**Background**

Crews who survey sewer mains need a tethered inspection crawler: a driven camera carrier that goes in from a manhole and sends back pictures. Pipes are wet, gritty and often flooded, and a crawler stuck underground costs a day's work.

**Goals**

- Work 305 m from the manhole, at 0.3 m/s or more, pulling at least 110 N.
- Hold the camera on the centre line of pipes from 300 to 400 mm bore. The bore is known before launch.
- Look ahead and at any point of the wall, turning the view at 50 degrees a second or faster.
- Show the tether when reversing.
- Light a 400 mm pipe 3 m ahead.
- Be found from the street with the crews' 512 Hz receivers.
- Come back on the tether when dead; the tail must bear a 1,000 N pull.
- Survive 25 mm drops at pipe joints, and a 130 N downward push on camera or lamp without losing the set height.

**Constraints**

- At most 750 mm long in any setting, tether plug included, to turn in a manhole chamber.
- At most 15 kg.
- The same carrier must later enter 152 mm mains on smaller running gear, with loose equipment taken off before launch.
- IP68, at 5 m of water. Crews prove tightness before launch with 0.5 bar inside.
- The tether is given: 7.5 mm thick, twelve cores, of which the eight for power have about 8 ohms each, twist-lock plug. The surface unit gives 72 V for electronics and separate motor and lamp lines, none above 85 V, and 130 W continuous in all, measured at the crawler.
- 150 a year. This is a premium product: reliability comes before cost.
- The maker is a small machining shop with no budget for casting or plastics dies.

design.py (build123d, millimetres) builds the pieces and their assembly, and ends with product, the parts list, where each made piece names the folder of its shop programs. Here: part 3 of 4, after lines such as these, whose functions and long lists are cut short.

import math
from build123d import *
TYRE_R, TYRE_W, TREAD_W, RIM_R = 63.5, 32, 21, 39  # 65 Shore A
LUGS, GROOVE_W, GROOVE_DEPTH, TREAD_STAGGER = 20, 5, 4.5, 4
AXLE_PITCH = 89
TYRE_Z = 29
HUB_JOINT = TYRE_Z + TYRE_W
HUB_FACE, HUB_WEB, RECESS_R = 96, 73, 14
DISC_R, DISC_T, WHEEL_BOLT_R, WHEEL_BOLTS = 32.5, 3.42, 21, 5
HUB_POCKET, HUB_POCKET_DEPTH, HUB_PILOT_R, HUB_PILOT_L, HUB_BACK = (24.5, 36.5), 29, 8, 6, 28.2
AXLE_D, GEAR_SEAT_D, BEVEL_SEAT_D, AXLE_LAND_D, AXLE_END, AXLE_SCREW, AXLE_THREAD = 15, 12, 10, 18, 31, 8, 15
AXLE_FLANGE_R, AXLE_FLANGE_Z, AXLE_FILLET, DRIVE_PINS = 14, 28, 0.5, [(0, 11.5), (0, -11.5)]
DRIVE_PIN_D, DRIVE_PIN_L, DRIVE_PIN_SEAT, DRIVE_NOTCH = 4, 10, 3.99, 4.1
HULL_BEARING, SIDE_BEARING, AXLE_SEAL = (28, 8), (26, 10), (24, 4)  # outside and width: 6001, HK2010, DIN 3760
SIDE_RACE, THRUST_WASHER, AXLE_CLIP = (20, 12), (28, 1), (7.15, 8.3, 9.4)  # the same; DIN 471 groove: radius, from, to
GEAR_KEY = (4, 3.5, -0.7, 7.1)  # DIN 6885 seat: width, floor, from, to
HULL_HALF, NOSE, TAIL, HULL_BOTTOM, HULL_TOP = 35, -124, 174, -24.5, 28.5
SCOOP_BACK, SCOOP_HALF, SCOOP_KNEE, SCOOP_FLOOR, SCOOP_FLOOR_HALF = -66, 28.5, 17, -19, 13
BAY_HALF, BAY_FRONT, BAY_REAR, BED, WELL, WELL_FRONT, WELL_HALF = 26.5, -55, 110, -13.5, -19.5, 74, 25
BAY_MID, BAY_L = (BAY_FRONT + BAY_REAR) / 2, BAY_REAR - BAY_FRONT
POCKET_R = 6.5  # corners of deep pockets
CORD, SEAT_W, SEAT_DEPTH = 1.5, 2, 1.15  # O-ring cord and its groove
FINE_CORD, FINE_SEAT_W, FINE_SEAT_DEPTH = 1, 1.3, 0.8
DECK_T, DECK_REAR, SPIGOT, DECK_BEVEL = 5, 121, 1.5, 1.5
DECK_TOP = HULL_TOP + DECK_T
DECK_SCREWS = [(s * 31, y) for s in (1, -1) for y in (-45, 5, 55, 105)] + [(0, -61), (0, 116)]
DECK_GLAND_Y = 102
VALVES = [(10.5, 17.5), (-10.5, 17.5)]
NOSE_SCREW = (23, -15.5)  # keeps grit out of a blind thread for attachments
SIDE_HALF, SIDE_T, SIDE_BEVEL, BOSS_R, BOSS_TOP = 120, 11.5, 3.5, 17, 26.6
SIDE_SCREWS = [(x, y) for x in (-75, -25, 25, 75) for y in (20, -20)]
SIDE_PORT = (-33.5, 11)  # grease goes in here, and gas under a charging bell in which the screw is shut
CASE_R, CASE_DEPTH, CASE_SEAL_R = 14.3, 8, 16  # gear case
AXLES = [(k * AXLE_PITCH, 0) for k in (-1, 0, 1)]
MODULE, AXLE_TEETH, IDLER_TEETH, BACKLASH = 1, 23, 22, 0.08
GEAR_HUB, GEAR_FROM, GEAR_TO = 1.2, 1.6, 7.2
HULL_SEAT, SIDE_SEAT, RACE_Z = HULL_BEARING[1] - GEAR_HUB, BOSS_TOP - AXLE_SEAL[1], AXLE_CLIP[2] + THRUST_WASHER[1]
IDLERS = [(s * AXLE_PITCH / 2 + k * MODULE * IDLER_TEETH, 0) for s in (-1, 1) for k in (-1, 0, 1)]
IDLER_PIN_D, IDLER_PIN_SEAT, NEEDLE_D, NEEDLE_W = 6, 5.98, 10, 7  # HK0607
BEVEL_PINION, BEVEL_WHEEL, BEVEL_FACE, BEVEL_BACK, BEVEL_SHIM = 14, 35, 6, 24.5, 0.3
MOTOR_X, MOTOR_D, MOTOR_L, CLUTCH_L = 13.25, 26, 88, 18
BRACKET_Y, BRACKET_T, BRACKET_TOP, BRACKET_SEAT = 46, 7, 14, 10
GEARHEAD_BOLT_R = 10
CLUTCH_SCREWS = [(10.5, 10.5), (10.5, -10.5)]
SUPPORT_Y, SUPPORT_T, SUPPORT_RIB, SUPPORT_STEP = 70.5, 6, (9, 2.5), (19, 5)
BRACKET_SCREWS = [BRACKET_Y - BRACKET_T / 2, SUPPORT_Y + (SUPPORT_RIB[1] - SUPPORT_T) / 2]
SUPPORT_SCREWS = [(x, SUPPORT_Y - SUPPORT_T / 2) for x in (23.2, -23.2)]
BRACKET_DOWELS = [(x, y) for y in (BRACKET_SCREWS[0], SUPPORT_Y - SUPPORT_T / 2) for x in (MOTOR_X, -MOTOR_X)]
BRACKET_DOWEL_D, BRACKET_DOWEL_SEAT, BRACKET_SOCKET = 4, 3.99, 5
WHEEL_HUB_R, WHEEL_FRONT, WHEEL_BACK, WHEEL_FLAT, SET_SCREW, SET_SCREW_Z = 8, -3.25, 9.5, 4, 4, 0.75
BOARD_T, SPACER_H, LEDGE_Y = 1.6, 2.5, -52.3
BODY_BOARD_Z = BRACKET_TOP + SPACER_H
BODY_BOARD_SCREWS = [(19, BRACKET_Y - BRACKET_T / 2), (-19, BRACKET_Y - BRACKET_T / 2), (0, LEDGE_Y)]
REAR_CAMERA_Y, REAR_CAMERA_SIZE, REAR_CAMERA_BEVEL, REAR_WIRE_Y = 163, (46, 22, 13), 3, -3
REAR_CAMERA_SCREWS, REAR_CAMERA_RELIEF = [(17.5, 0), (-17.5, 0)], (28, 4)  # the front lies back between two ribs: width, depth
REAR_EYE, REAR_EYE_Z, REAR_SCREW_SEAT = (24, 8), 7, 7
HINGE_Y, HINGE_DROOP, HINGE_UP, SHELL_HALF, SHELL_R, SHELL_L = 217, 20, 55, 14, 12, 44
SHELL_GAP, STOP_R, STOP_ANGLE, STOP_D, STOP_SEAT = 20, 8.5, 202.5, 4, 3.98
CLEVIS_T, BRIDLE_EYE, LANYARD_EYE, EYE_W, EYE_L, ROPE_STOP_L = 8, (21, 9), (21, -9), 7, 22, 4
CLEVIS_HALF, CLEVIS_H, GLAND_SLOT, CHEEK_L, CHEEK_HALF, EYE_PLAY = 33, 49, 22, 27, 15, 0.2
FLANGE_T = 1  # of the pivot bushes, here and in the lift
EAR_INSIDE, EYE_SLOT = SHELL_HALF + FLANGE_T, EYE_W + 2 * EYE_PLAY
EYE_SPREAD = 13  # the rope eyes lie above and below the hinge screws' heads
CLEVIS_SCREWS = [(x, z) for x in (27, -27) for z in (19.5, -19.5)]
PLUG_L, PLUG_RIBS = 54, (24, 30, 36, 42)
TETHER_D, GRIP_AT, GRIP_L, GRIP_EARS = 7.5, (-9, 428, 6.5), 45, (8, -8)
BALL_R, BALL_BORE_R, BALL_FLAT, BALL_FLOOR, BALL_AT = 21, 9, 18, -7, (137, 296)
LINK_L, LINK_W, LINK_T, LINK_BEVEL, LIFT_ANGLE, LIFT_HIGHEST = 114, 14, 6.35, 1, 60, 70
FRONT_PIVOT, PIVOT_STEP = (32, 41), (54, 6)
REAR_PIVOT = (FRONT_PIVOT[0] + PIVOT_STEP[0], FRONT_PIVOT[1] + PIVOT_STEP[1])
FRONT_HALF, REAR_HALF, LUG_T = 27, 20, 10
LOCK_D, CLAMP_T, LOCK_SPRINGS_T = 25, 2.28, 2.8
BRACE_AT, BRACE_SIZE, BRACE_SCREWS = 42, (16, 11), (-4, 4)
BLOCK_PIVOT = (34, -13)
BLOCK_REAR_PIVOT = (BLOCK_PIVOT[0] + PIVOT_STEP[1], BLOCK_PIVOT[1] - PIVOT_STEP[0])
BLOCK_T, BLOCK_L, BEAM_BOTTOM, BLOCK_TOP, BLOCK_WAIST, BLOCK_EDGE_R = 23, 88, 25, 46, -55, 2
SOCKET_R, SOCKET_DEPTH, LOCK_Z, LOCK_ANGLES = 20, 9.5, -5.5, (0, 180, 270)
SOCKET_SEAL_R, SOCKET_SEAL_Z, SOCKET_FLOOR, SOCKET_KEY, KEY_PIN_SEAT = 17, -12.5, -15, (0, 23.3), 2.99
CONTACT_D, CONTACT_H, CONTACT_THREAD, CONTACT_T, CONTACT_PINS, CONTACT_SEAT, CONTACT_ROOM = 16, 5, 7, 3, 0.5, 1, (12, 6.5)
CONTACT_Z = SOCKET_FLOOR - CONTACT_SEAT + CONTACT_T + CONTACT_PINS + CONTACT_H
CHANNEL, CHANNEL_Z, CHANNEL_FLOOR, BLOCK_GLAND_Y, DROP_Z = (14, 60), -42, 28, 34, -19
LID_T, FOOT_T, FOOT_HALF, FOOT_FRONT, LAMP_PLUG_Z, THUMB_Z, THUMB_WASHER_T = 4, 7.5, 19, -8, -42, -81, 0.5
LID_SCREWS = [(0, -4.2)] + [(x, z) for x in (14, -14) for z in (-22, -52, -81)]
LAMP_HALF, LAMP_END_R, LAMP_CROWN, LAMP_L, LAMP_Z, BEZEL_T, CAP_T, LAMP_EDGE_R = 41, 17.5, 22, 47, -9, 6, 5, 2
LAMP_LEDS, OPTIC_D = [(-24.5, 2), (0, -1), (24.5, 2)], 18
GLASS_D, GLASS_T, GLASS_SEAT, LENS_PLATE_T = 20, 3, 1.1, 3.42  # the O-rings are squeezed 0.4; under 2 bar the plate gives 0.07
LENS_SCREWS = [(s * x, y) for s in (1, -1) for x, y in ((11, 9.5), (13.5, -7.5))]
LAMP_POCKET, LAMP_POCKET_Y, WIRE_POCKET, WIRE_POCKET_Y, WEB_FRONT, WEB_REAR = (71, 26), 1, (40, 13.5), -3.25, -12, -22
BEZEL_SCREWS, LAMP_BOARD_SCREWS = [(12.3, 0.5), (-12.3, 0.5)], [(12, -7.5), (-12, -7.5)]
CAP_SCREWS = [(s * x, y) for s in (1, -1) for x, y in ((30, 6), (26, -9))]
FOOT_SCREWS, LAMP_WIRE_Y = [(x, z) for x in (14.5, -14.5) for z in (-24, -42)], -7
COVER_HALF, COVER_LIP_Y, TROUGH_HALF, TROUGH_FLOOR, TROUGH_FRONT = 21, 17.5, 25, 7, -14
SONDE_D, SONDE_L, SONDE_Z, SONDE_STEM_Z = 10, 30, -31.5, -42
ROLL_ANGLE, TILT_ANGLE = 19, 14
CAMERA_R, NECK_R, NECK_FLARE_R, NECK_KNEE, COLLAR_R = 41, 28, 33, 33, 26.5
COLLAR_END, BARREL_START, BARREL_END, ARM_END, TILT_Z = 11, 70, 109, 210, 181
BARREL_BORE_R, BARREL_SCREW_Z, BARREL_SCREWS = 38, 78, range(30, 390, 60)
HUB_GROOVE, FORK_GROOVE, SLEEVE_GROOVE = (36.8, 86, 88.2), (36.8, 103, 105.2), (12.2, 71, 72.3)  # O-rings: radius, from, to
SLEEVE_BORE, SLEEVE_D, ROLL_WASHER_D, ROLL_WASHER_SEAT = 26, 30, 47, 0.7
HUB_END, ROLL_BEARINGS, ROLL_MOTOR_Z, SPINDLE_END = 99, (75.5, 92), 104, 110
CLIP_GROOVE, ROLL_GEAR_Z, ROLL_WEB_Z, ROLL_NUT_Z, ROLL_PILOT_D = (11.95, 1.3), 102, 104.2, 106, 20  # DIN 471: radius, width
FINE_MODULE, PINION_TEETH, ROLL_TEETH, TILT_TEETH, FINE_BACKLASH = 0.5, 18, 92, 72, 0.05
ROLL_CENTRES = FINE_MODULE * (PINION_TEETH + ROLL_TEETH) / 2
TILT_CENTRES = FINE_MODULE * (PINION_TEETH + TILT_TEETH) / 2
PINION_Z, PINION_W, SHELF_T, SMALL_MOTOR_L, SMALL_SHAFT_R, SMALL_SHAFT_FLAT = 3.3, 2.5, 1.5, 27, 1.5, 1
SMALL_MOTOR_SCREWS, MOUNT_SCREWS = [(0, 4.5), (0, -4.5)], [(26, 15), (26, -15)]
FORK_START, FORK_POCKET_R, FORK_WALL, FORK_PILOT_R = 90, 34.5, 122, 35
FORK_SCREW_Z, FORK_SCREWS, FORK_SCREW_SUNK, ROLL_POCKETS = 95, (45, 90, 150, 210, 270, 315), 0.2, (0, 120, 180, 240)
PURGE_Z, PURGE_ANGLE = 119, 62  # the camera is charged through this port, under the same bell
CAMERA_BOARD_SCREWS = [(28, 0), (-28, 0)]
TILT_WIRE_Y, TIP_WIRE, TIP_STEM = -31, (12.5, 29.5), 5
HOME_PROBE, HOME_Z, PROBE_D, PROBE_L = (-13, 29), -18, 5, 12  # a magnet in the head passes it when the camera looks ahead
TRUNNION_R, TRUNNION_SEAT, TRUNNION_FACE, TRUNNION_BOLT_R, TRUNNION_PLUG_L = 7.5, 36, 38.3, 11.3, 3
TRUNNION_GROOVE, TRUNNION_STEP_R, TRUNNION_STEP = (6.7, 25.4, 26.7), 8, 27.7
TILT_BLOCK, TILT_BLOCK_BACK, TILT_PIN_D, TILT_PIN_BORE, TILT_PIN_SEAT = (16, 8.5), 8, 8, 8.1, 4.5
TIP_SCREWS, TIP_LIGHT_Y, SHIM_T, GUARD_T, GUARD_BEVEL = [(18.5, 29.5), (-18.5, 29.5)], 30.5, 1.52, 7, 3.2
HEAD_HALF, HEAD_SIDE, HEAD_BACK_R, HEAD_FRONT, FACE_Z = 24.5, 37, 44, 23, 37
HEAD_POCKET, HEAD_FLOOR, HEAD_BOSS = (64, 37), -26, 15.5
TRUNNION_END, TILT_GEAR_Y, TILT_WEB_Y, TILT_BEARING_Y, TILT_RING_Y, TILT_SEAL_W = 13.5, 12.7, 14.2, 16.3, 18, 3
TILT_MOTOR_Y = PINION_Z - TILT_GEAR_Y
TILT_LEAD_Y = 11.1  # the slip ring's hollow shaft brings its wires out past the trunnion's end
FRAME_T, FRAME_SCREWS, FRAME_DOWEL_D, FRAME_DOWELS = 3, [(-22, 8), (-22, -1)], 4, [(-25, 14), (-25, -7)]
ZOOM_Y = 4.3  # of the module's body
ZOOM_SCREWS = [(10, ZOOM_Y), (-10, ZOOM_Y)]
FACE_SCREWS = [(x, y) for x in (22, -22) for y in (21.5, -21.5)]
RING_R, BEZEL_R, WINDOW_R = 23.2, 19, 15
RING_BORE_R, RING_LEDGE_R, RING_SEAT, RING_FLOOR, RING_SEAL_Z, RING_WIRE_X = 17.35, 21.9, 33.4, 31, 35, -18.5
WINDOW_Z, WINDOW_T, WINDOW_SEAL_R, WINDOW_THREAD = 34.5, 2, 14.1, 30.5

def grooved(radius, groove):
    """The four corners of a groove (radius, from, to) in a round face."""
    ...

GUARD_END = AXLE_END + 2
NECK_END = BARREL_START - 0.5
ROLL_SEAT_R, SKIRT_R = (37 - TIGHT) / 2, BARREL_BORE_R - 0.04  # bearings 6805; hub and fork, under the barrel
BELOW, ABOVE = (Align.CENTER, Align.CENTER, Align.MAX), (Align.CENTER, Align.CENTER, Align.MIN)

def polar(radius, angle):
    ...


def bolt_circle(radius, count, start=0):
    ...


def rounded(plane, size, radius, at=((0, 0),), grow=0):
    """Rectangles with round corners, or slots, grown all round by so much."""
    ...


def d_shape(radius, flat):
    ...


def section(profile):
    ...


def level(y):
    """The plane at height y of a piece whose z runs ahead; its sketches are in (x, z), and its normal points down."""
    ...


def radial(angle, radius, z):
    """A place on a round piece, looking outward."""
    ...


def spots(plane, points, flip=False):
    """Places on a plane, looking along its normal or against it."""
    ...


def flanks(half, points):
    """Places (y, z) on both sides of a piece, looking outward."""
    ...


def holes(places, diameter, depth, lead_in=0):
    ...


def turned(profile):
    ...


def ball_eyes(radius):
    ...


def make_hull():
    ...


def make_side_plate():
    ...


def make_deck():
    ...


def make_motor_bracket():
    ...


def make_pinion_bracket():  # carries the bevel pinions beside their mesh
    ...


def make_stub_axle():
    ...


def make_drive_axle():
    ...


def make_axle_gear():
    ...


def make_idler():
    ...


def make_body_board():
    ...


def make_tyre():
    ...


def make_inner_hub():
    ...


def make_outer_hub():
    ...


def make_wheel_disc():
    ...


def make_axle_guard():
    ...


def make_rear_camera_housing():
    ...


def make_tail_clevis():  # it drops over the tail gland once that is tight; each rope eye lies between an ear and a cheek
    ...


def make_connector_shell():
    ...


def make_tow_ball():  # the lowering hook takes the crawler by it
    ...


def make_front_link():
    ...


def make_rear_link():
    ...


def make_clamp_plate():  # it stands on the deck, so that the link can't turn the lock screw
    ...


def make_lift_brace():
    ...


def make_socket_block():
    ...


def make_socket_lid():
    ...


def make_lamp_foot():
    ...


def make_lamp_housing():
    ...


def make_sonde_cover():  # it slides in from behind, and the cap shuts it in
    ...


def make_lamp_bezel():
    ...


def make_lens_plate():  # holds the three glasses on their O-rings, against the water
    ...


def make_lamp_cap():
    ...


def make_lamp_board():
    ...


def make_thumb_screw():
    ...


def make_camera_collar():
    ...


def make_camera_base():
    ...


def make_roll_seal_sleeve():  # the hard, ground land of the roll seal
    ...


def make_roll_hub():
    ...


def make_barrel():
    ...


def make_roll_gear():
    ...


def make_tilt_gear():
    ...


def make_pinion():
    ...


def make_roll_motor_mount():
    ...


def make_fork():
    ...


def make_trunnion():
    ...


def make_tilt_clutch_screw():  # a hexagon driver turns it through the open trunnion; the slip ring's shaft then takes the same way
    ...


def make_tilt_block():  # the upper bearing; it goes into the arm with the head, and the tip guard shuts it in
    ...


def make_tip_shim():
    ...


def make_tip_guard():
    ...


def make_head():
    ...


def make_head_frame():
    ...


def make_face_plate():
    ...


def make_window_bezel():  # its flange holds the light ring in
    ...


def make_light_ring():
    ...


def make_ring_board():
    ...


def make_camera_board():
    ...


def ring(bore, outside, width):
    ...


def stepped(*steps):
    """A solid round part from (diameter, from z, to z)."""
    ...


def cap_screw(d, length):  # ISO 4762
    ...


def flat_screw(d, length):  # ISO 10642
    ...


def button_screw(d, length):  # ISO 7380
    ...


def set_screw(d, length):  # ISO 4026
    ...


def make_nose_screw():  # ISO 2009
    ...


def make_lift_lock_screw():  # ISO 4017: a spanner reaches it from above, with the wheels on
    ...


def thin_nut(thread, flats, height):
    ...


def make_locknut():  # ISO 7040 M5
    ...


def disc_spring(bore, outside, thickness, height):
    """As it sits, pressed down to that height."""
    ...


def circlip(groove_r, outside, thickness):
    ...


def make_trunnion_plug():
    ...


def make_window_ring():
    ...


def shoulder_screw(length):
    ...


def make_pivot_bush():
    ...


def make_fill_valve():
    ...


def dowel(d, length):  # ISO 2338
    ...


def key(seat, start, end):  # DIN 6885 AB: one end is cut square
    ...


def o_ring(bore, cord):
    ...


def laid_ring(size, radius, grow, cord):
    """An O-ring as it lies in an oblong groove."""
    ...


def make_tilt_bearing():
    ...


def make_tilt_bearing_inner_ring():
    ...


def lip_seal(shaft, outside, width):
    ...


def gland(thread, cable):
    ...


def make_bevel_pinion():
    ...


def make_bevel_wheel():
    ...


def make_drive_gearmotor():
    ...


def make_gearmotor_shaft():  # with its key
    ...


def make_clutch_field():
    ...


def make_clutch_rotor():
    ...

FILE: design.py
def make_small_gearmotor():
    with BuildPart() as motor:
        Cylinder(6, SMALL_MOTOR_L, align=BELOW)
        Box(10, 12, SMALL_MOTOR_L, align=BELOW, mode=Mode.INTERSECT)
        Box(10, 12, 9, align=BELOW)
        with Locations((0, 0, -SMALL_MOTOR_L)):
            Box(10, 12, 3, align=ABOVE)  # encoder
        Cylinder(2, 0.7, align=ABOVE)
        holes([Pos(0, 0, 0.7)], 3.06, 5.7)
        holes(spots(Plane.XY, SMALL_MOTOR_SCREWS), 1.6, 3.5)
    return motor.part


def make_small_shaft():
    with BuildPart() as shaft:
        Cylinder(SMALL_SHAFT_R, 4.95, align=BELOW)
        extrude(d_shape(SMALL_SHAFT_R, SMALL_SHAFT_FLAT), 6)
    return shaft.part


def make_zoom_module():
    back = HEAD_FLOOR + FRAME_T
    with BuildPart() as module:
        extrude(rounded(Plane.XY.offset(back), (32, 28), 2, [(0, ZOOM_Y)]), 43)
        add(stepped((21, back + 43, 33)))
        holes([Pos(0, 0, 33)], 14, 1.5, 1.4)
        holes(spots(Plane.XY.offset(back), ZOOM_SCREWS, True), 2.5, 6)
        with Locations((-16, 0, 10)):
            Box(5, 3, 6.2, mode=Mode.SUBTRACT)  # JST SH socket
    return module.part


def make_tip_light():
    with BuildPart() as light:
        extrude(rounded(Plane.XY, (30, 7), 2, [(0, TIP_LIGHT_Y)]), 1.5)
        extrude(rounded(Plane.XY, (22.8, 5.3), 1.9, [(0, TIP_LIGHT_Y)]), GUARD_T)
        with Locations(TIP_WIRE):  # the stem plugs the way of the wires
            add(stepped((4.4, -TIP_STEM, -3.2), (2.9, -3.2, -1.8), (4.4, -1.8, 0)))
    return light.part


def make_rear_camera():
    with BuildPart() as camera:
        extrude(rounded(Plane.XY, REAR_EYE, 3.5, grow=-0.05), 9)
        for x, radius in ((0, 3.5), (8, 2), (-8, 2)):
            with Locations((x, 0, 9)):
                Cylinder(radius, 0.8, align=ABOVE)
    return camera.part


def make_feed_through():
    r, root = CONTACT_D / 2 - 0.03, CONTACT_D / 2 - 1.2
    return turned([(0, -CONTACT_THREAD), (4, -CONTACT_THREAD, 0.4), (4, 0), (r, 0), (r, 2), (root, 2), (root, 2 + SEAT_W), (r, 2 + SEAT_W),
                   (r, CONTACT_H, 0.4), (0, CONTACT_H)])


def make_contact_block():
    with BuildPart() as block:
        add(stepped((CONTACT_D - 0.1, 0, CONTACT_T), (12, CONTACT_T, CONTACT_T + CONTACT_PINS)))
        Box(8, 2, 4, align=BELOW)
    return block.part


def make_beacon():  # its lead leaves by a stem that plugs the trough's floor
    with BuildPart() as sonde:
        with Locations((0, TROUGH_FLOOR + SONDE_D / 2, SONDE_Z)):
            Cylinder(SONDE_D / 2, SONDE_L, rotation=(0, 0, 90))
        with Locations(*spots(level(TROUGH_FLOOR), [(0, SONDE_STEM_Z)])):
            add(stepped((4.4, -2, 1), (2.9, 1, 2.4), (4.4, 2.4, 3.5)))
    return sonde.part


def make_optic():  # it stands on the board on its own adhesive pad
    board, r = WEB_FRONT + BOARD_T, OPTIC_D / 2 - 0.5
    return turned([(0, -7.6), (2.8, -7.6), (2.8, board), (4, board), (r, -3.5), (r, -SPIGOT - 0.2), (0, -SPIGOT - 0.2)])


def make_rope_eye():  # the rope leaves along x
    with BuildPart() as eye:
        Cylinder(5.75, EYE_W, rotation=(0, 0, 180))
        with Locations(Rot(0, 90, 0)):
            Cylinder(3.2, EYE_L, align=ABOVE)
        Cylinder(3.3, EYE_W, mode=Mode.SUBTRACT)
    return eye.part


def make_tether_grip():  # a cone wedges the tether's aramid braid; the lanyards are swaged into the two ears
    with BuildPart() as grip:
        revolve(section([(0, 0), (6.5, 0), (6.5, 20), (4.6, GRIP_L), (0, GRIP_L)]), Axis.Z)
        extrude(rounded(Plane.XY, (2 * GRIP_EARS[0], 0), 0, grow=3.2), 14)
        holes([Pos(0, 0, GRIP_L)], TETHER_D, GRIP_L)
    return grip.part


def make_tether_plug():
    ribs = [p for z in PLUG_RIBS for p in grooved(10, (9, z, z + 2))]
    return turned([(8, 0), (11.5, 0, 1), (11.5, 18, 1), (10, 18), *ribs, (10, PLUG_L, 4), (0, PLUG_L), (0, 10), (8, 10)])


# ---------------------------------------------------------------- places
BODY = Pos(0, 0, TYRE_R)
AHEAD = Rot(90, 0, 0)
SIDES = [BODY * Rot(0, 0, a) * Plane.YZ.offset(HULL_HALF).location for a in (0, 180)]  # left, right
STATIONS = [side * Pos(s * x, 0) * Rot(0, 0, 180 * (x == 0)) for side, s in zip(SIDES, (1, -1)) for x, _ in AXLES]  # front to rear
CORNERS, MIDDLES, REARS = [STATIONS[k] for k in (0, 2, 3, 5)], STATIONS[1::3], STATIONS[2::3]
IDLER_PLACES = [side * Pos(*p) * Rot(0, 0, (k % 2 == 0) * 180 / IDLER_TEETH)
                for side, s in zip(SIDES, (1, -1)) for k, p in list(enumerate(IDLERS))[::s]]
DRIVE = BODY * Pos(0, BRACKET_Y) * AHEAD
MOTORS = [DRIVE * Pos(s * MOTOR_X, 0) for s in (1, -1)]
CLUTCHES = [place * Rot(0, 0, a) for place, a in zip(MOTORS, (0, 180))]
SHAFTS = [place * Rot(0, 0, a) for place, a in zip(MOTORS, (0, 180 / BEVEL_PINION))]
APEX = Pos(0, 0, BRACKET_Y - AXLE_PITCH)
BEVEL_WHEELS = [place * Pos(0, 0, MOTOR_X - HULL_HALF) for place in REARS]
REAR_CAMERA = BODY * Pos(0, REAR_CAMERA_Y, HULL_TOP)
ASTERN = Rot(-90, 0, 0)
HINGE = BODY * Pos(0, HINGE_Y)
SHELL = HINGE * Rot(-HINGE_DROOP, 0, 0)
REACH = polar(LINK_L, 180 - LIFT_ANGLE)
SOCKET = BODY * Pos(0, FRONT_PIVOT[0] + REACH[0] + BLOCK_PIVOT[1], FRONT_PIVOT[1] + REACH[1] - BLOCK_PIVOT[0]) * AHEAD
PIVOTS = [*[BODY * p for p in flanks(FRONT_HALF, [FRONT_PIVOT])], *[SOCKET * p for p in flanks(FRONT_HALF, [BLOCK_PIVOT])],
          *[SOCKET * p for p in flanks(REAR_HALF, [BLOCK_REAR_PIVOT])], *[SHELL * p for p in flanks(SHELL_HALF, [(0, 0)])]]
CLAMPS = [BODY * p for p in flanks(REAR_HALF, [REAR_PIVOT])]
LID = SOCKET * Pos(0, BLOCK_TOP)
FOOT = LID * Pos(0, LID_T)
LAMP = FOOT * Pos(0, FOOT_T + LAMP_END_R, LAMP_Z)
ROLL_MOTOR = SOCKET * Pos(ROLL_CENTRES, 0, ROLL_MOTOR_Z)
ROLLED = SOCKET * Rot(0, 0, -ROLL_ANGLE)
CAMERA_BOARD = ROLLED * Pos(0, 0, FORK_WALL - SPACER_H) * Rot(0, 180, 0)
TIPS = [ROLLED * Rot(0, 0, a) * Pos(0, 0, ARM_END) for a in (0, 180)]
TILT_AXIS = ROLLED * Pos(0, 0, TILT_Z) * AHEAD  # z toward the lower arm
HEAD = ROLLED * Pos(0, 0, TILT_Z) * Rot(0, TILT_ANGLE, 0)
TILT_MOTOR = HEAD * Pos(TILT_CENTRES, TILT_MOTOR_Y) * AHEAD
SMALL_SHAFTS = [ROLL_MOTOR * Rot(0, 0, 180 / PINION_TEETH),
                TILT_MOTOR * Rot(0, 0, (180 - TILT_ANGLE * TILT_TEETH) / PINION_TEETH)]
SONDE_STEM = LAMP * spots(level(TROUGH_FLOOR), [(0, SONDE_STEM_Z)])[0]
CONTACTS = [SOCKET * Pos(0, 0, SOCKET_FLOOR - CONTACT_SEAT), FOOT * Pos(0, FOOT_T + CONTACT_SEAT, LAMP_PLUG_Z) * AHEAD]
PROBE = ROLLED * Pos(*HOME_PROBE, TILT_Z + HOME_Z + 2 - PROBE_L)
BALL = Pos(*BALL_AT, BALL_R) * Rot(0, 0, -15) * Rot(0, 90, 0) * Rot(0, 0, 170)
ROPE_STOPS = [BALL * p for p in ball_eyes(BALL_BORE_R - 0.7 - ROPE_STOP_L)]
EYE_SCREWS = [BODY * Pos(0, TAIL) * p for eye in (BRIDLE_EYE, LANYARD_EYE) for p in flanks(EAR_INSIDE, [eye])]
ROPE_EYES = [p * Pos(0, 0, LINK_T + EYE_SLOT / 2) * Rot(0, 0, s * EYE_SPREAD) for p, s in zip(EYE_SCREWS, (1, -1, -1, 1))]
GRIP = Pos(*GRIP_AT) * Rot(0, 0, 10) * ASTERN


def link_place(x, pivot):
    return BODY * Plane.YZ.offset(x).location * Pos(*pivot) * Rot(0, 0, 180 - LIFT_ANGLE)


FRONT_LINKS = [link_place(s * (FRONT_HALF + FLANGE_T), FRONT_PIVOT) * Rot(a, 0, 0) for s, a in ((1, 0), (-1, 180))]
LOCK_SEATS = [c * Pos(0, 0, 2 * FLANGE_T + LINK_T) * Rot(0, 0, a) for c, a in zip(CLAMPS, (0, 180))]
REAR_LINKS = [link_place(x, REAR_PIVOT) for x in (REAR_HALF + FLANGE_T, -REAR_HALF - FLANGE_T - LINK_T)]


def at(place, x=0, y=0, z=0):
    return [round(v, 3) for v in (place * Pos(x, y, z)).position]


def way(place, x=0, y=0, z=0):
    return [round(v, 6) for v in (place * Pos(x, y, z)).position - place.position]


def copies(name, *numbers):
    return [f"{name}-{n}" for n in numbers]


def series(name, count, batch=1):
    """The names of one batch of so many copies."""
    return copies(name, *range((batch - 1) * count + 1, batch * count + 1))


def each(piece, places):
    return [place * piece for place in places]


if __name__ == "__main__":
    wheel_bolts = spots(Plane.XY.offset(HUB_FACE), bolt_circle(WHEEL_BOLT_R, WHEEL_BOLTS))
    spacers = [*[BODY * Pos(*p, BRACKET_TOP) for p in BODY_BOARD_SCREWS], *[CAMERA_BOARD * Pos(*p, -SPACER_H) for p in CAMERA_BOARD_SCREWS]]
    board_screws = [*[BODY * Pos(*p, BODY_BOARD_Z + BOARD_T) for p in BODY_BOARD_SCREWS], *[CAMERA_BOARD * Pos(*p, BOARD_T) for p in CAMERA_BOARD_SCREWS],
                    *[LAMP * Pos(*p, WEB_FRONT + BOARD_T) for p in LAMP_BOARD_SCREWS]]
    tilt_bearing = TILT_AXIS * Pos(0, 0, TILT_BEARING_Y)
    roll_bearings = [SOCKET * Pos(0, 0, z) for z in ROLL_BEARINGS]
    assembly = Compound(children=[
        BODY * make_hull(),  # Hull-1
        *each(make_side_plate(), SIDES),  # Side plate
        *each(laid_ring((2 * AXLE_PITCH, 0), 0, CASE_SEAL_R, CORD), [s * Pos(0, 0, SEAT_DEPTH / 2) for s in SIDES]),  # Side O-ring
        *each(flat_screw(4, 16), [s * Pos(*p, SIDE_T) for s in SIDES for p in SIDE_SCREWS]),  # Side screw
        *each(make_fill_valve(), [BODY * p for p in spots(level(SCOOP_BACK), VALVES)]),  # Fill valve
        *each(button_screw(3, 4), [s * Pos(*SIDE_PORT, SIDE_T) for s in SIDES]),  # Port screw
        BODY * spots(level(NOSE), [NOSE_SCREW])[0] * make_nose_screw(),  # Nose screw-1
        BODY * make_deck(),  # Deck-1
        BODY * Pos(0, BAY_MID, HULL_TOP - SEAT_DEPTH / 2) * laid_ring((2 * BAY_HALF, BAY_L), POCKET_R, 0.9, CORD),  # Deck O-ring-1
        *each(cap_screw(3, 8), [BODY * Pos(*p, DECK_TOP - 3) for p in DECK_SCREWS]),  # Deck screw
        *each(make_stub_axle(), [STATIONS[k] for k in (0, 1, 3, 4)]),  # Stub axle
        *each(make_drive_axle(), REARS),  # Drive axle
        *each(make_axle_gear(), STATIONS),  # Axle gear
        *each(key(GEAR_KEY, GEAR_HUB, GEAR_TO), STATIONS),  # Gear key
        *each(ring(17.1, *HULL_BEARING), [s * Pos(0, 0, -HULL_SEAT) for s in STATIONS]),  # Hull bearing
        *each(ring(GEAR_SEAT_D, 17, HULL_BEARING[1]), [s * Pos(0, 0, -HULL_SEAT) for s in STATIONS]),  # Hull bearing inner ring
        *each(ring(SIDE_RACE[0] + 0.04, *SIDE_BEARING), [s * Pos(0, 0, SIDE_SEAT - SIDE_BEARING[1]) for s in STATIONS]),  # Side bearing
        *each(ring(AXLE_D, *SIDE_RACE), [s * Pos(0, 0, RACE_Z) for s in STATIONS]),  # Side bearing inner ring
        *each(ring(AXLE_D, *THRUST_WASHER), [s * Pos(0, 0, AXLE_CLIP[2]) for s in STATIONS]),  # Thrust washer
        *each(circlip(AXLE_CLIP[0], 18.7, 1), [s * Pos(0, 0, AXLE_CLIP[2] - 1) for s in STATIONS]),  # Axle circlip
        *each(lip_seal(AXLE_LAND_D, *AXLE_SEAL), [s * Pos(0, 0, SIDE_SEAT) for s in STATIONS]),  # Axle seal
        *each(lip_seal(BEVEL_SEAT_D, 17, 3), [s * Pos(0, 0, WELL_HALF - HULL_HALF) for s in REARS]),  # Bay seal
        *each(ring(AXLE_LAND_D + 0.3, 32, 1), [s * Pos(0, 0, BOSS_TOP + 0.2) for s in STATIONS]),  # Grit washer
        *each(make_idler(), IDLER_PLACES),  # Idler
        *each(ring(IDLER_PIN_D + 0.04, NEEDLE_D, NEEDLE_W), [p * Pos(0, 0, (CASE_DEPTH - NEEDLE_W) / 2) for p in IDLER_PLACES]),  # Idler bush
        *each(dowel(IDLER_PIN_D, 14), [p * Pos(0, 0, -4) for p in IDLER_PLACES]),  # Idler pin
        DRIVE * make_motor_bracket(),  # Motor bracket-1
        BODY * Pos(0, SUPPORT_Y) * AHEAD * make_pinion_bracket(),  # Pinion bracket-1
        *each(ring(10.05, 12.04, SUPPORT_T), [m * Pos(0, 0, BRACKET_Y - SUPPORT_Y) for m in MOTORS]),  # Pinion bush
        *each(cap_screw(4, 30), [BODY * Pos(0, y, BRACKET_SEAT) for y in BRACKET_SCREWS]),  # Bracket screw
        *each(cap_screw(3, 25), [BODY * Pos(*p, SUPPORT_STEP[1]) for p in SUPPORT_SCREWS]),  # Support screw
        *each(dowel(BRACKET_DOWEL_D, 8), [BODY * Pos(*p, BED - 4) for p in BRACKET_DOWELS]),  # Bracket dowel
        *each(make_drive_gearmotor(), [m * Pos(0, 0, BRACKET_T) for m in MOTORS]),  # Drive gearmotor
        *each(make_gearmotor_shaft(), [m * Pos(0, 0, BRACKET_T) for m in SHAFTS]),  # Gearmotor shaft
        *each(flat_screw(2.5, 12), [m * p for m in MOTORS for p in spots(Plane.XY, bolt_circle(GEARHEAD_BOLT_R, 3, 90), True)]),  # Gearhead screw
        *each(make_clutch_field(), CLUTCHES),  # Clutch field
        *each(make_clutch_rotor(), SHAFTS),  # Clutch rotor
        *each(cap_screw(2, 8), [c * p for c in CLUTCHES for p in spots(Plane.XY.offset(-2), CLUTCH_SCREWS, True)]),  # Clutch screw
        *each(ring(6.1, 9.5, BEVEL_SHIM), [s * APEX * Pos(0, 0, BEVEL_BACK) for s in SHAFTS]),  # Pinion shim
        *each(make_bevel_pinion(), [s * APEX for s in SHAFTS]),  # Bevel pinion
        *each(make_bevel_wheel(), BEVEL_WHEELS),  # Bevel wheel
        *each(set_screw(SET_SCREW, WHEEL_HUB_R - WHEEL_FLAT), [w * radial(90, WHEEL_HUB_R, SET_SCREW_Z) for w in BEVEL_WHEELS]),  # Bevel set screw
        BODY * Pos(0, 0, BODY_BOARD_Z) * make_body_board(),  # Body board-1
        *each(ring(2.7, 5, SPACER_H), spacers),  # Board spacer
        *each(cap_screw(2.5, 8), board_screws),  # Board screw
        *each(make_tyre(), [c * Pos(0, 0, TYRE_Z) for c in CORNERS]),  # Tyre
        *each(make_tyre(), [c * Pos(0, 0, HUB_JOINT) * Rot(0, 0, TREAD_STAGGER) for c in CORNERS]),  # Outer tyre
        *each(make_inner_hub(), CORNERS),  # Inner hub
        *each(make_outer_hub(), CORNERS),  # Outer hub
        *each(make_wheel_disc(), [c * Pos(0, 0, HUB_FACE - DISC_T) for c in CORNERS]),  # Wheel disc
        *each(flat_screw(4, 45), [c * p for c in CORNERS for p in wheel_bolts]),  # Disc screw
        *each(dowel(DRIVE_PIN_D, DRIVE_PIN_L), [c * Pos(*p, HUB_BACK) for c in CORNERS for p in DRIVE_PINS]),  # Drive pin
        *each(cap_screw(AXLE_SCREW, 50), [c * Pos(0, 0, HUB_WEB) for c in CORNERS]),  # Wheel screw
        *each(make_axle_guard(), MIDDLES),  # Axle guard
        *each(ring(8.4, 16, 1.6), [m * Pos(0, 0, GUARD_END) for m in MIDDLES]),  # Guard washer
        *each(button_screw(AXLE_SCREW, 12), [m * Pos(0, 0, GUARD_END + 1.6) for m in MIDDLES]),  # Guard screw
        REAR_CAMERA * make_rear_camera_housing(),  # Rear camera housing-1
        REAR_CAMERA * Pos(0, 1, REAR_EYE_Z) * ASTERN * make_rear_camera(),  # Rear camera-1
        REAR_CAMERA * Pos(0, REAR_WIRE_Y, SEAT_DEPTH / 2) * o_ring(9, CORD),  # Rear camera O-ring-1
        *each(cap_screw(3, 12), [REAR_CAMERA * Pos(*p, REAR_SCREW_SEAT) for p in REAR_CAMERA_SCREWS]),  # Rear camera screw
        BODY * Pos(0, TAIL) * make_tail_clevis(),  # Tail clevis-1
        *each(cap_screw(5, 16), [BODY * p for p in spots(level(TAIL + CLEVIS_T), CLEVIS_SCREWS, True)]),  # Clevis screw
        BODY * Pos(0, TAIL) * ASTERN * gland(12, 5.7),  # Tail gland-1
        SHELL * make_connector_shell(),  # Connector shell-1
        *each(dowel(STOP_D, 10), [HINGE * p for p in flanks(SHELL_HALF - 2.65, [polar(STOP_R, STOP_ANGLE)])]),  # Stop pin
        SHELL * Pos(0, SHELL_GAP) * ASTERN * ring(7, 8, 10),  # Lead bush-1
        SHELL * Pos(0, SHELL_L) * ASTERN * stepped((16, -10, 0), (22, 0, 3), (16, 3, 13)),  # Tether socket-1
        SHELL * Pos(0, SHELL_L + 3) * ASTERN * make_tether_plug(),  # Tether plug-1
        BALL * make_tow_ball(),  # Tow ball-1
        *each(ring(4, 6.4, ROPE_STOP_L), ROPE_STOPS),  # Rope stop
        *each(make_rope_eye(), ROPE_EYES),  # Rope eye
        *each(shoulder_screw(CLEVIS_HALF - EAR_INSIDE), EYE_SCREWS),  # Eye screw
        *each(make_locknut(), [p * Rot(180, 0, 0) for p in EYE_SCREWS]),  # Eye nut
        GRIP * make_tether_grip(),  # Tether grip-1
        *each(make_front_link(), FRONT_LINKS),  # Front link
        *each(make_rear_link(), REAR_LINKS),  # Rear link
        link_place(0, REAR_PIVOT) * Pos(BRACE_AT, 0) * make_lift_brace(),  # Lift brace-1
        *each(button_screw(3, 12), [face * Pos(BRACE_AT + x, 0) for face in (REAR_LINKS[0] * Pos(0, 0, LINK_T), REAR_LINKS[1] * Rot(180, 0, 0))
                                    for x in BRACE_SCREWS]),  # Brace screw
        *each(make_pivot_bush(), PIVOTS),  # Pivot bush
        *each(shoulder_screw(7.5), PIVOTS),  # Pivot screw
        *each(ring(6.4, LOCK_D, FLANGE_T), [c * Pos(0, 0, z) for z in (0, FLANGE_T + LINK_T) for c in CLAMPS]),  # Friction washer
        *each(make_clamp_plate(), LOCK_SEATS),  # Clamp plate
        *each(ring(6.2, 18, LOCK_SPRINGS_T), [c * Pos(0, 0, CLAMP_T) for c in LOCK_SEATS]),  # Lock spring
        *each(make_lift_lock_screw(), [c * Pos(0, 0, CLAMP_T + LOCK_SPRINGS_T) for c in LOCK_SEATS]),  # Lift lock screw
        SOCKET * make_socket_block(),  # Socket block-1
        *each(gland(10, 4.9), [BODY * Pos(0, DECK_GLAND_Y, DECK_TOP), SOCKET * Pos(0, BLOCK_GLAND_Y, -BLOCK_L) * Rot(180, 0, 0)]),  # Lift gland
        LID * make_socket_lid(),  # Socket lid-1
        LID * Pos(0, -FINE_SEAT_DEPTH / 2, CHANNEL_Z) * AHEAD * laid_ring(CHANNEL, 4.2, 0.55, FINE_CORD),  # Lid O-ring-1
        *each(flat_screw(3, 10), [LID * p for p in spots(level(LID_T), LID_SCREWS, True)]),  # Lid screw
        *each(make_feed_through(), [SOCKET * Pos(0, 0, CONTACT_Z) * Rot(180, 0, 0), FOOT * Pos(0, 0, LAMP_PLUG_Z) * ASTERN]),  # Sealed socket
        *each(make_contact_block(), CONTACTS),  # Contact block
        SOCKET * Pos(*SOCKET_KEY, -5) * dowel(3, 10),  # Key pin-1
        FOOT * make_lamp_foot(),  # Lamp foot-1
        FOOT * Pos(0, 2 + SEAT_W / 2, LAMP_PLUG_Z) * AHEAD * o_ring(13.3, CORD),  # Foot O-ring-1

        FOOT * Pos(0, FOOT_T - SEAT_DEPTH / 2, LAMP_PLUG_Z) * AHEAD * o_ring(16.5, CORD),  # Housing O-ring-1
        FOOT * Pos(0, FOOT_T / 2, FOOT_FRONT) * button_screw(3, 5),  # Toe screw-1
        *each(flat_screw(3, 12), [FOOT * Pos(0, 0, LAMP_Z) * p for p in spots(level(0), FOOT_SCREWS)]),  # Foot screw
        FOOT * Pos(0, FOOT_T, THUMB_Z) * ASTERN * ring(5.3, 10, THUMB_WASHER_T),  # Thumb washer-1
        FOOT * Pos(0, FOOT_T + THUMB_WASHER_T, THUMB_Z) * ASTERN * make_thumb_screw(),  # Thumb screw-1
        LAMP * make_lamp_housing(),  # Lamp housing-1
        LAMP * make_lamp_bezel(),  # Lamp bezel-1
        LAMP * Pos(0, 0, -LAMP_L) * make_lamp_cap(),  # Lamp cap-1
        LAMP * Pos(0, 0, WEB_FRONT) * make_lamp_board(),  # Lamp board-1
        *each(make_optic(), [LAMP * Pos(*p) for p in LAMP_LEDS]),  # Lamp optic
        *each(stepped((GLASS_D - 0.1, 0, GLASS_T)), [LAMP * Pos(*p, -SPIGOT) for p in LAMP_LEDS]),  # Lamp glass
        *each(o_ring(17, CORD), [LAMP * Pos(*p, GLASS_T - SPIGOT + GLASS_SEAT / 2) for p in LAMP_LEDS]),  # Glass O-ring
        LAMP * Pos(0, 0, -SPIGOT - LENS_PLATE_T) * make_lens_plate(),  # Lens plate-1
        *each(cap_screw(2.5, 8), [LAMP * p for p in spots(Plane.XY.offset(-SPIGOT - LENS_PLATE_T), LENS_SCREWS, True)]),  # Lens screw
        LAMP * Pos(0, LAMP_POCKET_Y, -FINE_SEAT_DEPTH / 2) * laid_ring(LAMP_POCKET, 13, 0.55, FINE_CORD),  # Bezel O-ring-1
        LAMP * Pos(0, WIRE_POCKET_Y, FINE_SEAT_DEPTH / 2 - LAMP_L) * laid_ring(WIRE_POCKET, 4.2, 0.55, FINE_CORD),  # Cap O-ring-1
        *each(cap_screw(2.5, 25), [LAMP * p for p in spots(Plane.XY.offset(WEB_REAR), BEZEL_SCREWS, True)]),  # Bezel screw
        *each(flat_screw(3, 10), [LAMP * p for p in spots(Plane.XY.offset(-LAMP_L - CAP_T), CAP_SCREWS, True)]),  # Cap screw
        LAMP * make_beacon(),  # Beacon-1
        SONDE_STEM * Pos(0, 0, 1.7) * o_ring(2.7, FINE_CORD),  # Beacon O-ring-1
        LAMP * make_sonde_cover(),  # Sonde cover-1
        SOCKET * make_camera_collar(),  # Camera collar-1
        SOCKET * Pos(0, 0, SOCKET_SEAL_Z) * o_ring(31.3, CORD),  # Socket O-ring-1
        *each(flat_screw(4, 12), [SOCKET * radial(a, FRONT_HALF, LOCK_Z) for a in LOCK_ANGLES]),  # Camera lock screw
        SOCKET * make_camera_base(),  # Camera base-1
        SOCKET * Pos(0, 0, COLLAR_END + 1.1) * o_ring(48.3, CORD),  # Collar O-ring-1
        SOCKET * Pos(0, 0, 88) * turned([(0, 0), (6.22, 0), (6.22, 19), (2.55, 19), (2.55, 18), (3.55, 18), (3.55, 4), (0, 4)]),  # Roll slip ring-1
        SOCKET * Pos(0, 0, 92) * stepped((7, 0.05, 13.95), (5, 13.95, 17)),  # Roll slip ring rotor-1
        SOCKET * make_roll_gear(),  # Roll gear-1
        SOCKET * Pos(0, 0, HUB_END + 0.05) * circlip(CLIP_GROOVE[0], 28.6, 1.2),  # Roll circlip-1
        SOCKET * Pos(0, 0, ROLL_WEB_Z) * disc_spring(20.4, 34.6, 1.6, ROLL_NUT_Z - ROLL_WEB_Z),  # Roll clutch spring-1
        SOCKET * Pos(0, 0, ROLL_NUT_Z) * thin_nut(ROLL_PILOT_D, 24, SPINDLE_END - ROLL_NUT_Z),  # Roll clutch nut-1
        SOCKET * make_roll_hub(),  # Roll hub-1
        *each(ring(28.9, 37, 7), roll_bearings),  # Roll bearing
        *each(ring(25, 28.8, 7), roll_bearings),  # Roll bearing inner ring
        SOCKET * Pos(0, 0, BARREL_START + 1) * lip_seal(SLEEVE_D, 37, 4),  # Roll seal-1
        SOCKET * make_roll_seal_sleeve(),  # Roll seal sleeve-1
        SOCKET * Pos(0, 0, SLEEVE_GROOVE[1] + FINE_SEAT_W / 2) * o_ring(24.2, FINE_CORD),  # Sleeve O-ring-1
        SOCKET * Pos(0, 0, NECK_END + 0.1) * ring(SLEEVE_D + 0.2, ROLL_WASHER_D, 1),  # Roll grit washer-1
        SOCKET * make_barrel(),  # Barrel-1
        SOCKET * Pos(0, 0, HUB_GROOVE[1] + 1.1) * o_ring(73.3, CORD),  # Hub O-ring-1
        SOCKET * Pos(0, 0, FORK_GROOVE[1] + 1.1) * o_ring(73.3, CORD),  # Fork O-ring-1
        *each(flat_screw(3, 8), [SOCKET * radial(a, CAMERA_R - 0.14, BARREL_SCREW_Z) for a in BARREL_SCREWS]),  # Barrel screw
        SOCKET * Pos(0, 0, HUB_END) * make_roll_motor_mount(),  # Roll motor mount-1
        *each(cap_screw(2.5, 16), [SOCKET * Pos(*p, ROLL_MOTOR_Z + SHELF_T) for p in MOUNT_SCREWS]),  # Mount screw
        *each(ring(2.8, 4, 5), [SOCKET * Pos(*p, HUB_END - 2.5) for p in MOUNT_SCREWS]),  # Mount sleeve
        *each(flat_screw(3, 8), [SOCKET * radial(a, SKIRT_R - FORK_SCREW_SUNK, FORK_SCREW_Z) for a in FORK_SCREWS]),  # Fork screw
        ROLL_MOTOR * make_small_gearmotor(),  # Roll motor-1
        TILT_MOTOR * make_small_gearmotor(),  # Tilt motor-1
        SMALL_SHAFTS[0] * make_small_shaft(),  # Roll motor shaft-1
        SMALL_SHAFTS[1] * make_small_shaft(),  # Tilt motor shaft-1
        *each(make_pinion(), [s * Pos(0, 0, PINION_Z) for s in SMALL_SHAFTS]),  # Pinion
        *each(cap_screw(1.6, 4), [m * Pos(*p, SHELF_T) for m in (ROLL_MOTOR, TILT_MOTOR) for p in SMALL_MOTOR_SCREWS]),  # Motor screw
        ROLLED * make_fork(),  # Fork-1
        ROLLED * radial(PURGE_ANGLE, CAMERA_R - 0.32, PURGE_Z) * flat_screw(4, 6),  # Purge screw-1
        CAMERA_BOARD * make_camera_board(),  # Camera board-1
        *each(make_tip_shim(), TIPS),  # Tip shim
        *each(make_tip_light(), TIPS),  # Tip light
        *each(o_ring(2.7, FINE_CORD), [t * Pos(*TIP_WIRE, -TIP_STEM / 2) for t in TIPS]),  # Tip O-ring
        *each(make_tip_guard(), [t * Pos(0, 0, SHIM_T) for t in TIPS]),  # Tip guard
        *each(flat_screw(2.5, 16), [t * Pos(*p, SHIM_T + GUARD_T) for t in TIPS for p in TIP_SCREWS]),  # Tip screw
        TILT_AXIS * make_trunnion(),  # Trunnion-1
        TILT_AXIS * Pos(0, 0, TRUNNION_SEAT - FINE_SEAT_DEPTH / 2) * o_ring(16, FINE_CORD),  # Trunnion O-ring-1
        TILT_AXIS * Pos(0, 0, TRUNNION_GROOVE[1] + FINE_SEAT_W / 2) * o_ring(13.2, FINE_CORD),  # Arm O-ring-1
        *each(flat_screw(2.5, 8), [TILT_AXIS * Pos(*p, TRUNNION_FACE) for p in bolt_circle(TRUNNION_BOLT_R, 4, 45)]),  # Trunnion screw
        TILT_AXIS * Pos(0, 0, TRUNNION_FACE) * make_trunnion_plug(),  # Trunnion plug-1
        TILT_AXIS * Pos(0, 0, TILT_PIN_SEAT - HEAD_HALF - 12) * dowel(TILT_PIN_D, 12),  # Tilt pin-1
        ROLLED * Pos(0, 0, TILT_Z) * make_tilt_block(),  # Tilt block-1
        PROBE * stepped((PROBE_D - 0.1, 0, PROBE_L)),  # Home sensor-1
        HEAD * Pos(HOME_PROBE[0], HEAD_HALF, HOME_Z) * AHEAD * stepped((6, 0.3, 3.3)),  # Home magnet-1
        TILT_AXIS * make_tilt_gear(),  # Tilt gear-1
        TILT_AXIS * Pos(0, 0, TILT_WEB_Y) * Rot(180, 0, 0) * disc_spring(10.2, 20, 0.5, TILT_WEB_Y - TRUNNION_END),  # Tilt clutch spring-1
        TILT_AXIS * make_tilt_clutch_screw(),  # Tilt clutch screw-1
        TILT_AXIS * Pos(0, 0, TILT_RING_Y) * turned([(2.05, 0), (3.97, 0), (3.97, 9), (0, 9), (0, 7), (2.55, 7), (2.55, 1), (2.05, 1)]),  # Tilt slip ring-1
        TILT_AXIS * Pos(0, 0, TILT_RING_Y) * stepped((4, TILT_LEAD_Y - TILT_RING_Y, 1.05), (5, 1.05, 6.95)),  # Tilt slip ring rotor-1
        tilt_bearing * make_tilt_bearing(),  # Tilt bearing-1
        tilt_bearing * make_tilt_bearing_inner_ring(),  # Tilt bearing inner ring-1
        TILT_AXIS * Pos(0, 0, HEAD_HALF - TILT_SEAL_W) * lip_seal(2 * TRUNNION_R, 21, TILT_SEAL_W),  # Tilt seal-1
        HEAD * make_head(),  # Head-1
        HEAD * make_head_frame(),  # Head frame-1
        *each(cap_screw(5, 8), [HEAD * Pos(*p, HEAD_FLOOR + FRAME_T) for p in FRAME_SCREWS]),  # Frame screw
        *each(dowel(FRAME_DOWEL_D, 8), [HEAD * Pos(*p, HEAD_FLOOR - 3.5) for p in FRAME_DOWELS]),  # Frame dowel
        HEAD * make_zoom_module(),  # Zoom module-1
        *each(flat_screw(2.5, 8), [HEAD * p for p in spots(Plane.XY.offset(HEAD_FLOOR), ZOOM_SCREWS, True)]),  # Zoom screw
        HEAD * make_face_plate(),  # Face plate-1
        HEAD * Pos(0, 0, HEAD_FRONT - FINE_SEAT_DEPTH / 2) * laid_ring(HEAD_POCKET, POCKET_R, 0.55, FINE_CORD),  # Face O-ring-1
        *each(cap_screw(2, 16), [HEAD * Pos(*p, FACE_Z - 2.3) for p in FACE_SCREWS]),  # Face screw
        HEAD * Pos(0, 0, RING_FLOOR) * make_ring_board(),  # Ring board-1
        HEAD * make_light_ring(),  # Light ring-1
        HEAD * make_window_bezel(),  # Window bezel-1
        HEAD * Pos(0, 0, RING_SEAL_Z) * o_ring(44.6, FINE_CORD),  # Ring outer O-ring-1
        HEAD * Pos(0, 0, RING_SEAL_Z) * o_ring(32.9, FINE_CORD),  # Ring inner O-ring-1
        HEAD * Pos(0, 0, WINDOW_Z - FINE_SEAT_DEPTH / 2) * o_ring(27, FINE_CORD),  # Window O-ring-1
        HEAD * Pos(0, 0, WINDOW_Z) * stepped((2 * WINDOW_R - 0.1, 0, WINDOW_T)),  # Window-1
        HEAD * Pos(0, 0, WINDOW_Z + WINDOW_T) * make_window_ring(),  # Window ring-1
    ])

    # ------------------------------------------------------------ pieces
    ALU, STAINLESS, ACETAL = "aluminium 6061-T6", "stainless steel 316", "acetal (POM)"
    BLACK, RED, BRIGHT = "#17171b anodised aluminium", "#b81c3c anodised aluminium", "stainless steel"
    made = {
        "Hull": (ALU, BLACK), "Side plate": (STAINLESS, BRIGHT), "Deck": (STAINLESS, BRIGHT), "Motor bracket": (ALU, "aluminium"),
        "Stub axle": ("stainless steel 420", BRIGHT), "Drive axle": ("stainless steel 420", BRIGHT),
        "Axle gear": ("alloy steel 42CrMo4", "steel"), "Idler": ("alloy steel 42CrMo4", "steel"),
        "Tyre": ("rubber NBR", "#484b52 rubber"), "Outer tyre": ("rubber NBR", "#484b52 rubber"),
        "Inner hub": (ALU, RED), "Outer hub": (ALU, RED), "Wheel disc": (STAINLESS, BRIGHT),
        "Axle guard": (ACETAL, "black plastic"), "Rear camera housing": (ALU, BLACK), "Tail clevis": (STAINLESS, BRIGHT),
        "Connector shell": (STAINLESS, BRIGHT), "Tow ball": (ALU, "aluminium"), "Front link": (STAINLESS, BRIGHT), "Rear link": (STAINLESS, BRIGHT),
        "Lift brace": (STAINLESS, BRIGHT), "Socket block": (ALU, BLACK), "Socket lid": (ALU, "aluminium"), "Lamp foot": (ALU, "aluminium"),
        "Thumb screw": (STAINLESS, BRIGHT), "Lamp housing": (ALU, BLACK), "Lamp bezel": (ALU, BLACK), "Lamp cap": (ACETAL, "#17171b plastic"),
        "Sonde cover": (ACETAL, "#17171b plastic"), "Lens plate": (STAINLESS, BRIGHT), "Clamp plate": (STAINLESS, BRIGHT),
        "Camera collar": (ALU, "aluminium"), "Camera base": (ALU, BLACK), "Roll gear": ("brass C360", "brass"), "Roll hub": (ALU, BLACK),
        "Barrel": (ALU, "#2e2824 anodised aluminium"), "Roll motor mount": (ALU, "aluminium"),
        "Roll seal sleeve": ("stainless steel 420", BRIGHT), "Tilt clutch screw": ("stainless steel 303", BRIGHT),
        "Pinion": ("stainless steel 303", BRIGHT), "Pinion bracket": (ALU, "aluminium"), "Tilt block": (ACETAL, "black plastic"), "Fork": (ALU, BLACK),
        "Tip shim": ("brass C260", "brass"), "Tip guard": (STAINLESS, BRIGHT), "Trunnion": (STAINLESS, BRIGHT), "Tilt gear": ("brass C360", "brass"),
        "Head": (ALU, BLACK), "Head frame": (ALU, "aluminium"), "Face plate": (STAINLESS, BRIGHT), "Light ring": ("acrylic", "clear"),
        "Window bezel": (STAINLESS, BRIGHT), "Body board": ("FR4", "green plastic"), "Camera board": ("FR4", "green plastic"),
        "Lamp board": ("FR4", "white plastic"), "Ring board": ("FR4", "green plastic")}

    def thread(male, d, pitch, start, end, points=((0, 0),)):
        return [{"male": male, "d": d, "pitch": pitch, "from": [*p, start], "to": [*p, end]} for p in points]

    def unit(name, material, finish, grams, threads=None):
        return {"bought": name, "material": material, "finish": finish, "grams": grams, **({"threads": threads} if threads else {})}

    def nitrile(name, grams=1):
        return unit(name, "rubber NBR", "black rubber", grams)

    standard = {
        "Side screw": "ISO10642 M4x16", "Support screw": "ISO4762 M3x25", "Deck screw": "ISO4762 M3x8", "Bracket screw": "ISO4762 M4x30",
        "Gearhead screw": "ISO10642 M2.5x12", "Clutch screw": "ISO4762 M2x8", "Board screw": "ISO4762 M2.5x8", "Disc screw": "ISO10642 M4x45",
        "Wheel screw": "ISO4762 M8x50", "Guard screw": "ISO7380 M8x12", "Rear camera screw": "ISO4762 M3x12", "Clevis screw": "ISO4762 M5x16",
        "Brace screw": "ISO7380 M3x12", "Lift lock screw": "ISO4017 M6x20", "Lid screw": "ISO10642 M3x10", "Foot screw": "ISO10642 M3x12",
        "Bezel screw": "ISO4762 M2.5x25", "Cap screw": "ISO10642 M3x10", "Lens screw": "ISO4762 M2.5x8", "Toe screw": "ISO7380 M3x5",
        "Barrel screw": "ISO10642 M3x8", "Mount screw": "ISO4762 M2.5x16", "Motor screw": "ISO4762 M1.6x4", "Thumb washer": "DIN137 M5",
        "Tip screw": "ISO10642 M2.5x16", "Trunnion screw": "ISO10642 M2.5x8", "Frame screw": "ISO4762 M5x8", "Zoom screw": "ISO10642 M2.5x8",
        "Face screw": "ISO4762 M2x16", "Bracket dowel": "ISO2338 4x8", "Frame dowel": "ISO2338 4x8", "Fork screw": "ISO10642 M3x8",
        "Key pin": "ISO2338 3x10", "Tilt pin": "ISO2338 8x12", "Drive pin": "ISO2338 4x10", "Eye nut": "ISO7040 M5", "Guard washer": "ISO7089 M8",
        "Bevel set screw": "ISO4026 M4x4",
        **{f"{name} bearing{part}": f"BEARING {size}" for name, size in (("Hull", 6001), ("Roll", 6805), ("Tilt", 6801))
           for part in ("", " inner ring")}}
    GEARMOTOR = "DC motor 26 mm 48 V 40 W with planetary gearbox 62:1, shaft 6 x 20 with key 2 x 2 x 14"
    CLUTCH = "electromagnetic tooth clutch 25 mm 24 V 4 W, 5 N m, open without power, keyed bore"
    SMALL_MOTOR = "DC gear motor 12 mm 12 V 2 W 380:1, 0.11 N m, gearbox 0.25 N m momentary, D shaft 3 x 6, with magnetic encoder"
    ROLL_RING, TILT_RING = "capsule slip ring 12.5 mm, 6 ways 2 A", "capsule slip ring 8 mm, 12 ways 1 A"
    bought = {
        "Drive gearmotor": unit(GEARMOTOR, "steel", "steel", 270, thread(False, 2.5, 0.45, 0, 6, bolt_circle(GEARHEAD_BOLT_R, 3, 90))),
        "Gearmotor shaft": unit(GEARMOTOR, "steel", "steel", 5),
        "Clutch field": unit(CLUTCH, "steel", "blackened steel", 50), "Clutch rotor": unit(CLUTCH, "steel", "steel", 19),
        "Bevel pinion": unit("bevel gear module 1, 14 teeth, D bore 6, hardened", "steel", "blackened steel", 7),
        "Bevel wheel": unit("bevel gear module 1, 35 teeth, D bore 10, hub tapped M4, hardened", "steel", "blackened steel", 35,
                            [{"male": False, "d": SET_SCREW, "pitch": 0.7, "from": [0, WHEEL_HUB_R, SET_SCREW_Z], "to": [0, WHEEL_FLAT, SET_SCREW_Z]}]),
        "Roll motor": unit(SMALL_MOTOR, "steel", "steel", 11, thread(False, 1.6, 0.35, 0, -3.5, SMALL_MOTOR_SCREWS)),
        "Tilt motor": unit(SMALL_MOTOR, "steel", "steel", 11, thread(False, 1.6, 0.35, 0, -3.5, SMALL_MOTOR_SCREWS)),
        "Roll motor shaft": unit(SMALL_MOTOR, "steel", "steel", 0.6), "Tilt motor shaft": unit(SMALL_MOTOR, "steel", "steel", 0.6),
        "Roll slip ring": unit(ROLL_RING, "ABS", "black plastic", 5), "Roll slip ring rotor": unit(ROLL_RING, "ABS", "black plastic", 1),
        "Tilt slip ring": unit(TILT_RING, "ABS", "black plastic", 1), "Tilt slip ring rotor": unit(TILT_RING, "ABS", "black plastic", 0.3),
        "Zoom module": unit("colour camera module, 10x optical zoom, 12 V 2 W", "ABS", "black plastic", 70, thread(False, 2.5, 0.45, -23, -17, ZOOM_SCREWS)),
        "Rear camera": unit("potted colour camera with two LEDs, 24 V 1.5 W", "PC", "dark grey plastic", 6),
        "Beacon": unit("512 Hz locating sonde, potted, 24 V 0.5 W", "ABS", "black plastic", 11),
        "Tip light": unit("potted white LED module 12 V 0.5 W", "PC", "dark grey plastic", 2),
        "Lamp optic": unit("collimator lens 17 mm, 25 degrees, with adhesive pad", "acrylic", "white plastic", 1.5),
        "Lamp glass": unit("borosilicate window 20 x 3", "glass", "clear", 2.1),
        "Window ring": unit("optic retaining ring M30.5 x 0.5", STAINLESS, BRIGHT, 1.7, thread(True, WINDOW_THREAD, 0.5, 0, 2)),
        "Home sensor": unit("potted Hall switch 4.9 x 12, 3.3 V 0.01 W", "PA6", "black plastic", 0.4),
        "Home magnet": unit("samarium-cobalt disc magnet 6 x 3", "steel", "steel", 0.7),
        "Window": unit("sapphire window 30 x 2", "glass", "clear", 6),
        "Sealed socket": unit("hermetic feed-through M8 x 0.75 with 5 gold contact rings, 2 A, O-ring under the flange", STAINLESS, BRIGHT, 7, thread(True, 8, 0.75, 0, -CONTACT_THREAD)),
        "Contact block": unit("potted spring-pin connector 16 mm, 5 pins 2 A, 10000 matings", "PA6", "black plastic", 1.5),
        "Fill valve": unit("capped nitrogen fill valve M8 x 0.75 with bonded seal", "stainless steel 316", "chrome", 4, thread(True, 8, 0.75, 0, -8)),
        "Tail gland": unit("IP68 cable gland M12 x 1.5", "stainless steel 316", BRIGHT, 20, thread(True, 12, 1.5, 0, -8)),
        "Lift gland": unit("IP68 cable gland M10 x 1", "stainless steel 316", BRIGHT, 14, thread(True, 10, 1, 0, -7)),
        "Tether socket": unit("twist-lock bulkhead socket, 12 pins, M16 x 1, with moulded lead", "stainless steel 316", BRIGHT, 30, thread(True, 16, 1, 0, -10)),
        "Tether plug": unit("twist-lock tether plug, 12 pins", "stainless steel 316", BRIGHT, 70, thread(False, 16, 2, 0, 10)),
        "Camera lock screw": unit("countersunk socket screw M4 x 12 with nylon locking patch", STAINLESS, BRIGHT, 1.3, thread(True, 4, 0.7, -2.5, -12)),
        "Nose screw": unit("slotted countersunk screw M5 x 10", STAINLESS, BRIGHT, 1.9, thread(True, 5, 0.8, -2.7, -10)),
        "Trunnion plug": unit("self-sealing screw plug M10 x 0.75, O-ring under the head", STAINLESS, BRIGHT, 3.7, thread(True, 10, 0.75, 0, -TRUNNION_PLUG_L)),
        "Purge screw": unit("self-sealing countersunk screw M4 x 6, O-ring under the head", STAINLESS, BRIGHT, 0.9, thread(True, 4, 0.7, -2.5, -6)),
        "Port screw": unit("self-sealing button screw M3 x 4, O-ring under the head", STAINLESS, BRIGHT, 0.4, thread(True, 3, 0.5, 0, -4)),
        "Lock spring": unit("four stainless disc springs 18 x 6.2 x 0.7, two nested pairs in series, 3.9 high when free",
                            "stainless steel 301", BRIGHT, 4.9),
        "Roll clutch spring": unit("four nested disc springs 34.6 x 20.4 x 0.4, 2.3 high when free, 248 N", "spring steel", "blackened steel", 7.6),
        "Tilt clutch spring": unit("disc spring DIN 2093 C 20 x 10.2 x 0.5, 1.15 high when free, 247 N", "spring steel", "blackened steel", 0.9),
        "Roll clutch nut": unit("thin nut M20 x 1, 4 high", "stainless steel 303", BRIGHT, 5.9, thread(False, ROLL_PILOT_D, 1, 0, SPINDLE_END - ROLL_NUT_Z)),
        "Side bearing": unit("drawn-cup needle roller bearing HK2010, 20 x 26 x 10, 8.2 kN static", "steel", "steel", 12),
        "Side bearing inner ring": unit("hardened inner ring IR 15 x 20 x 12 for a needle roller bearing", "steel", "steel", 12),
        "Thrust washer": unit("PTFE-faced steel thrust washer 15 x 28 x 1", "steel", "steel", 3),
        "Axle circlip": {**unit("circlip DIN 471, 15 x 1", "spring steel", "blackened steel", 0.7), "flexible": True},
        "Roll circlip": {**unit("circlip DIN 471, 25 x 1.2", "spring steel", "blackened steel", 1.9), "flexible": True},
        "Mount sleeve": unit("ground dowel sleeve 2.8 x 4 x 5", "stainless steel 303", BRIGHT, 0.3),
        "Idler pin": unit("bearing roller 6 h5 x 14, hardened to 60 HRC and ground", "steel", "steel", 3.1),
        "Rope eye": unit("swaged wire rope eye terminal for a 6 mm pin, 5 kN", STAINLESS, BRIGHT, 7),
        "Tether grip": unit("wedge cable grip for a 7.5 mm aramid-braided tether, 4 kN", STAINLESS, "#8f8768 plastic", 28),
        "Stop pin": unit("hardened dowel ISO 8734, 4 m6 x 10", "stainless steel 420", BRIGHT, 1),
        "Pinion bush": unit("PTFE-lined wrapped bush 10 x 12 x 6", "steel", "bronze", 1.5),
        "Rope stop": unit("swaged rope stop 6.4 x 4", STAINLESS, BRIGHT, 0.6),
        "Pinion shim": unit("shim washers 6 x 9.5, picked to set the bevel mesh", "stainless steel 304", BRIGHT, 0.1),
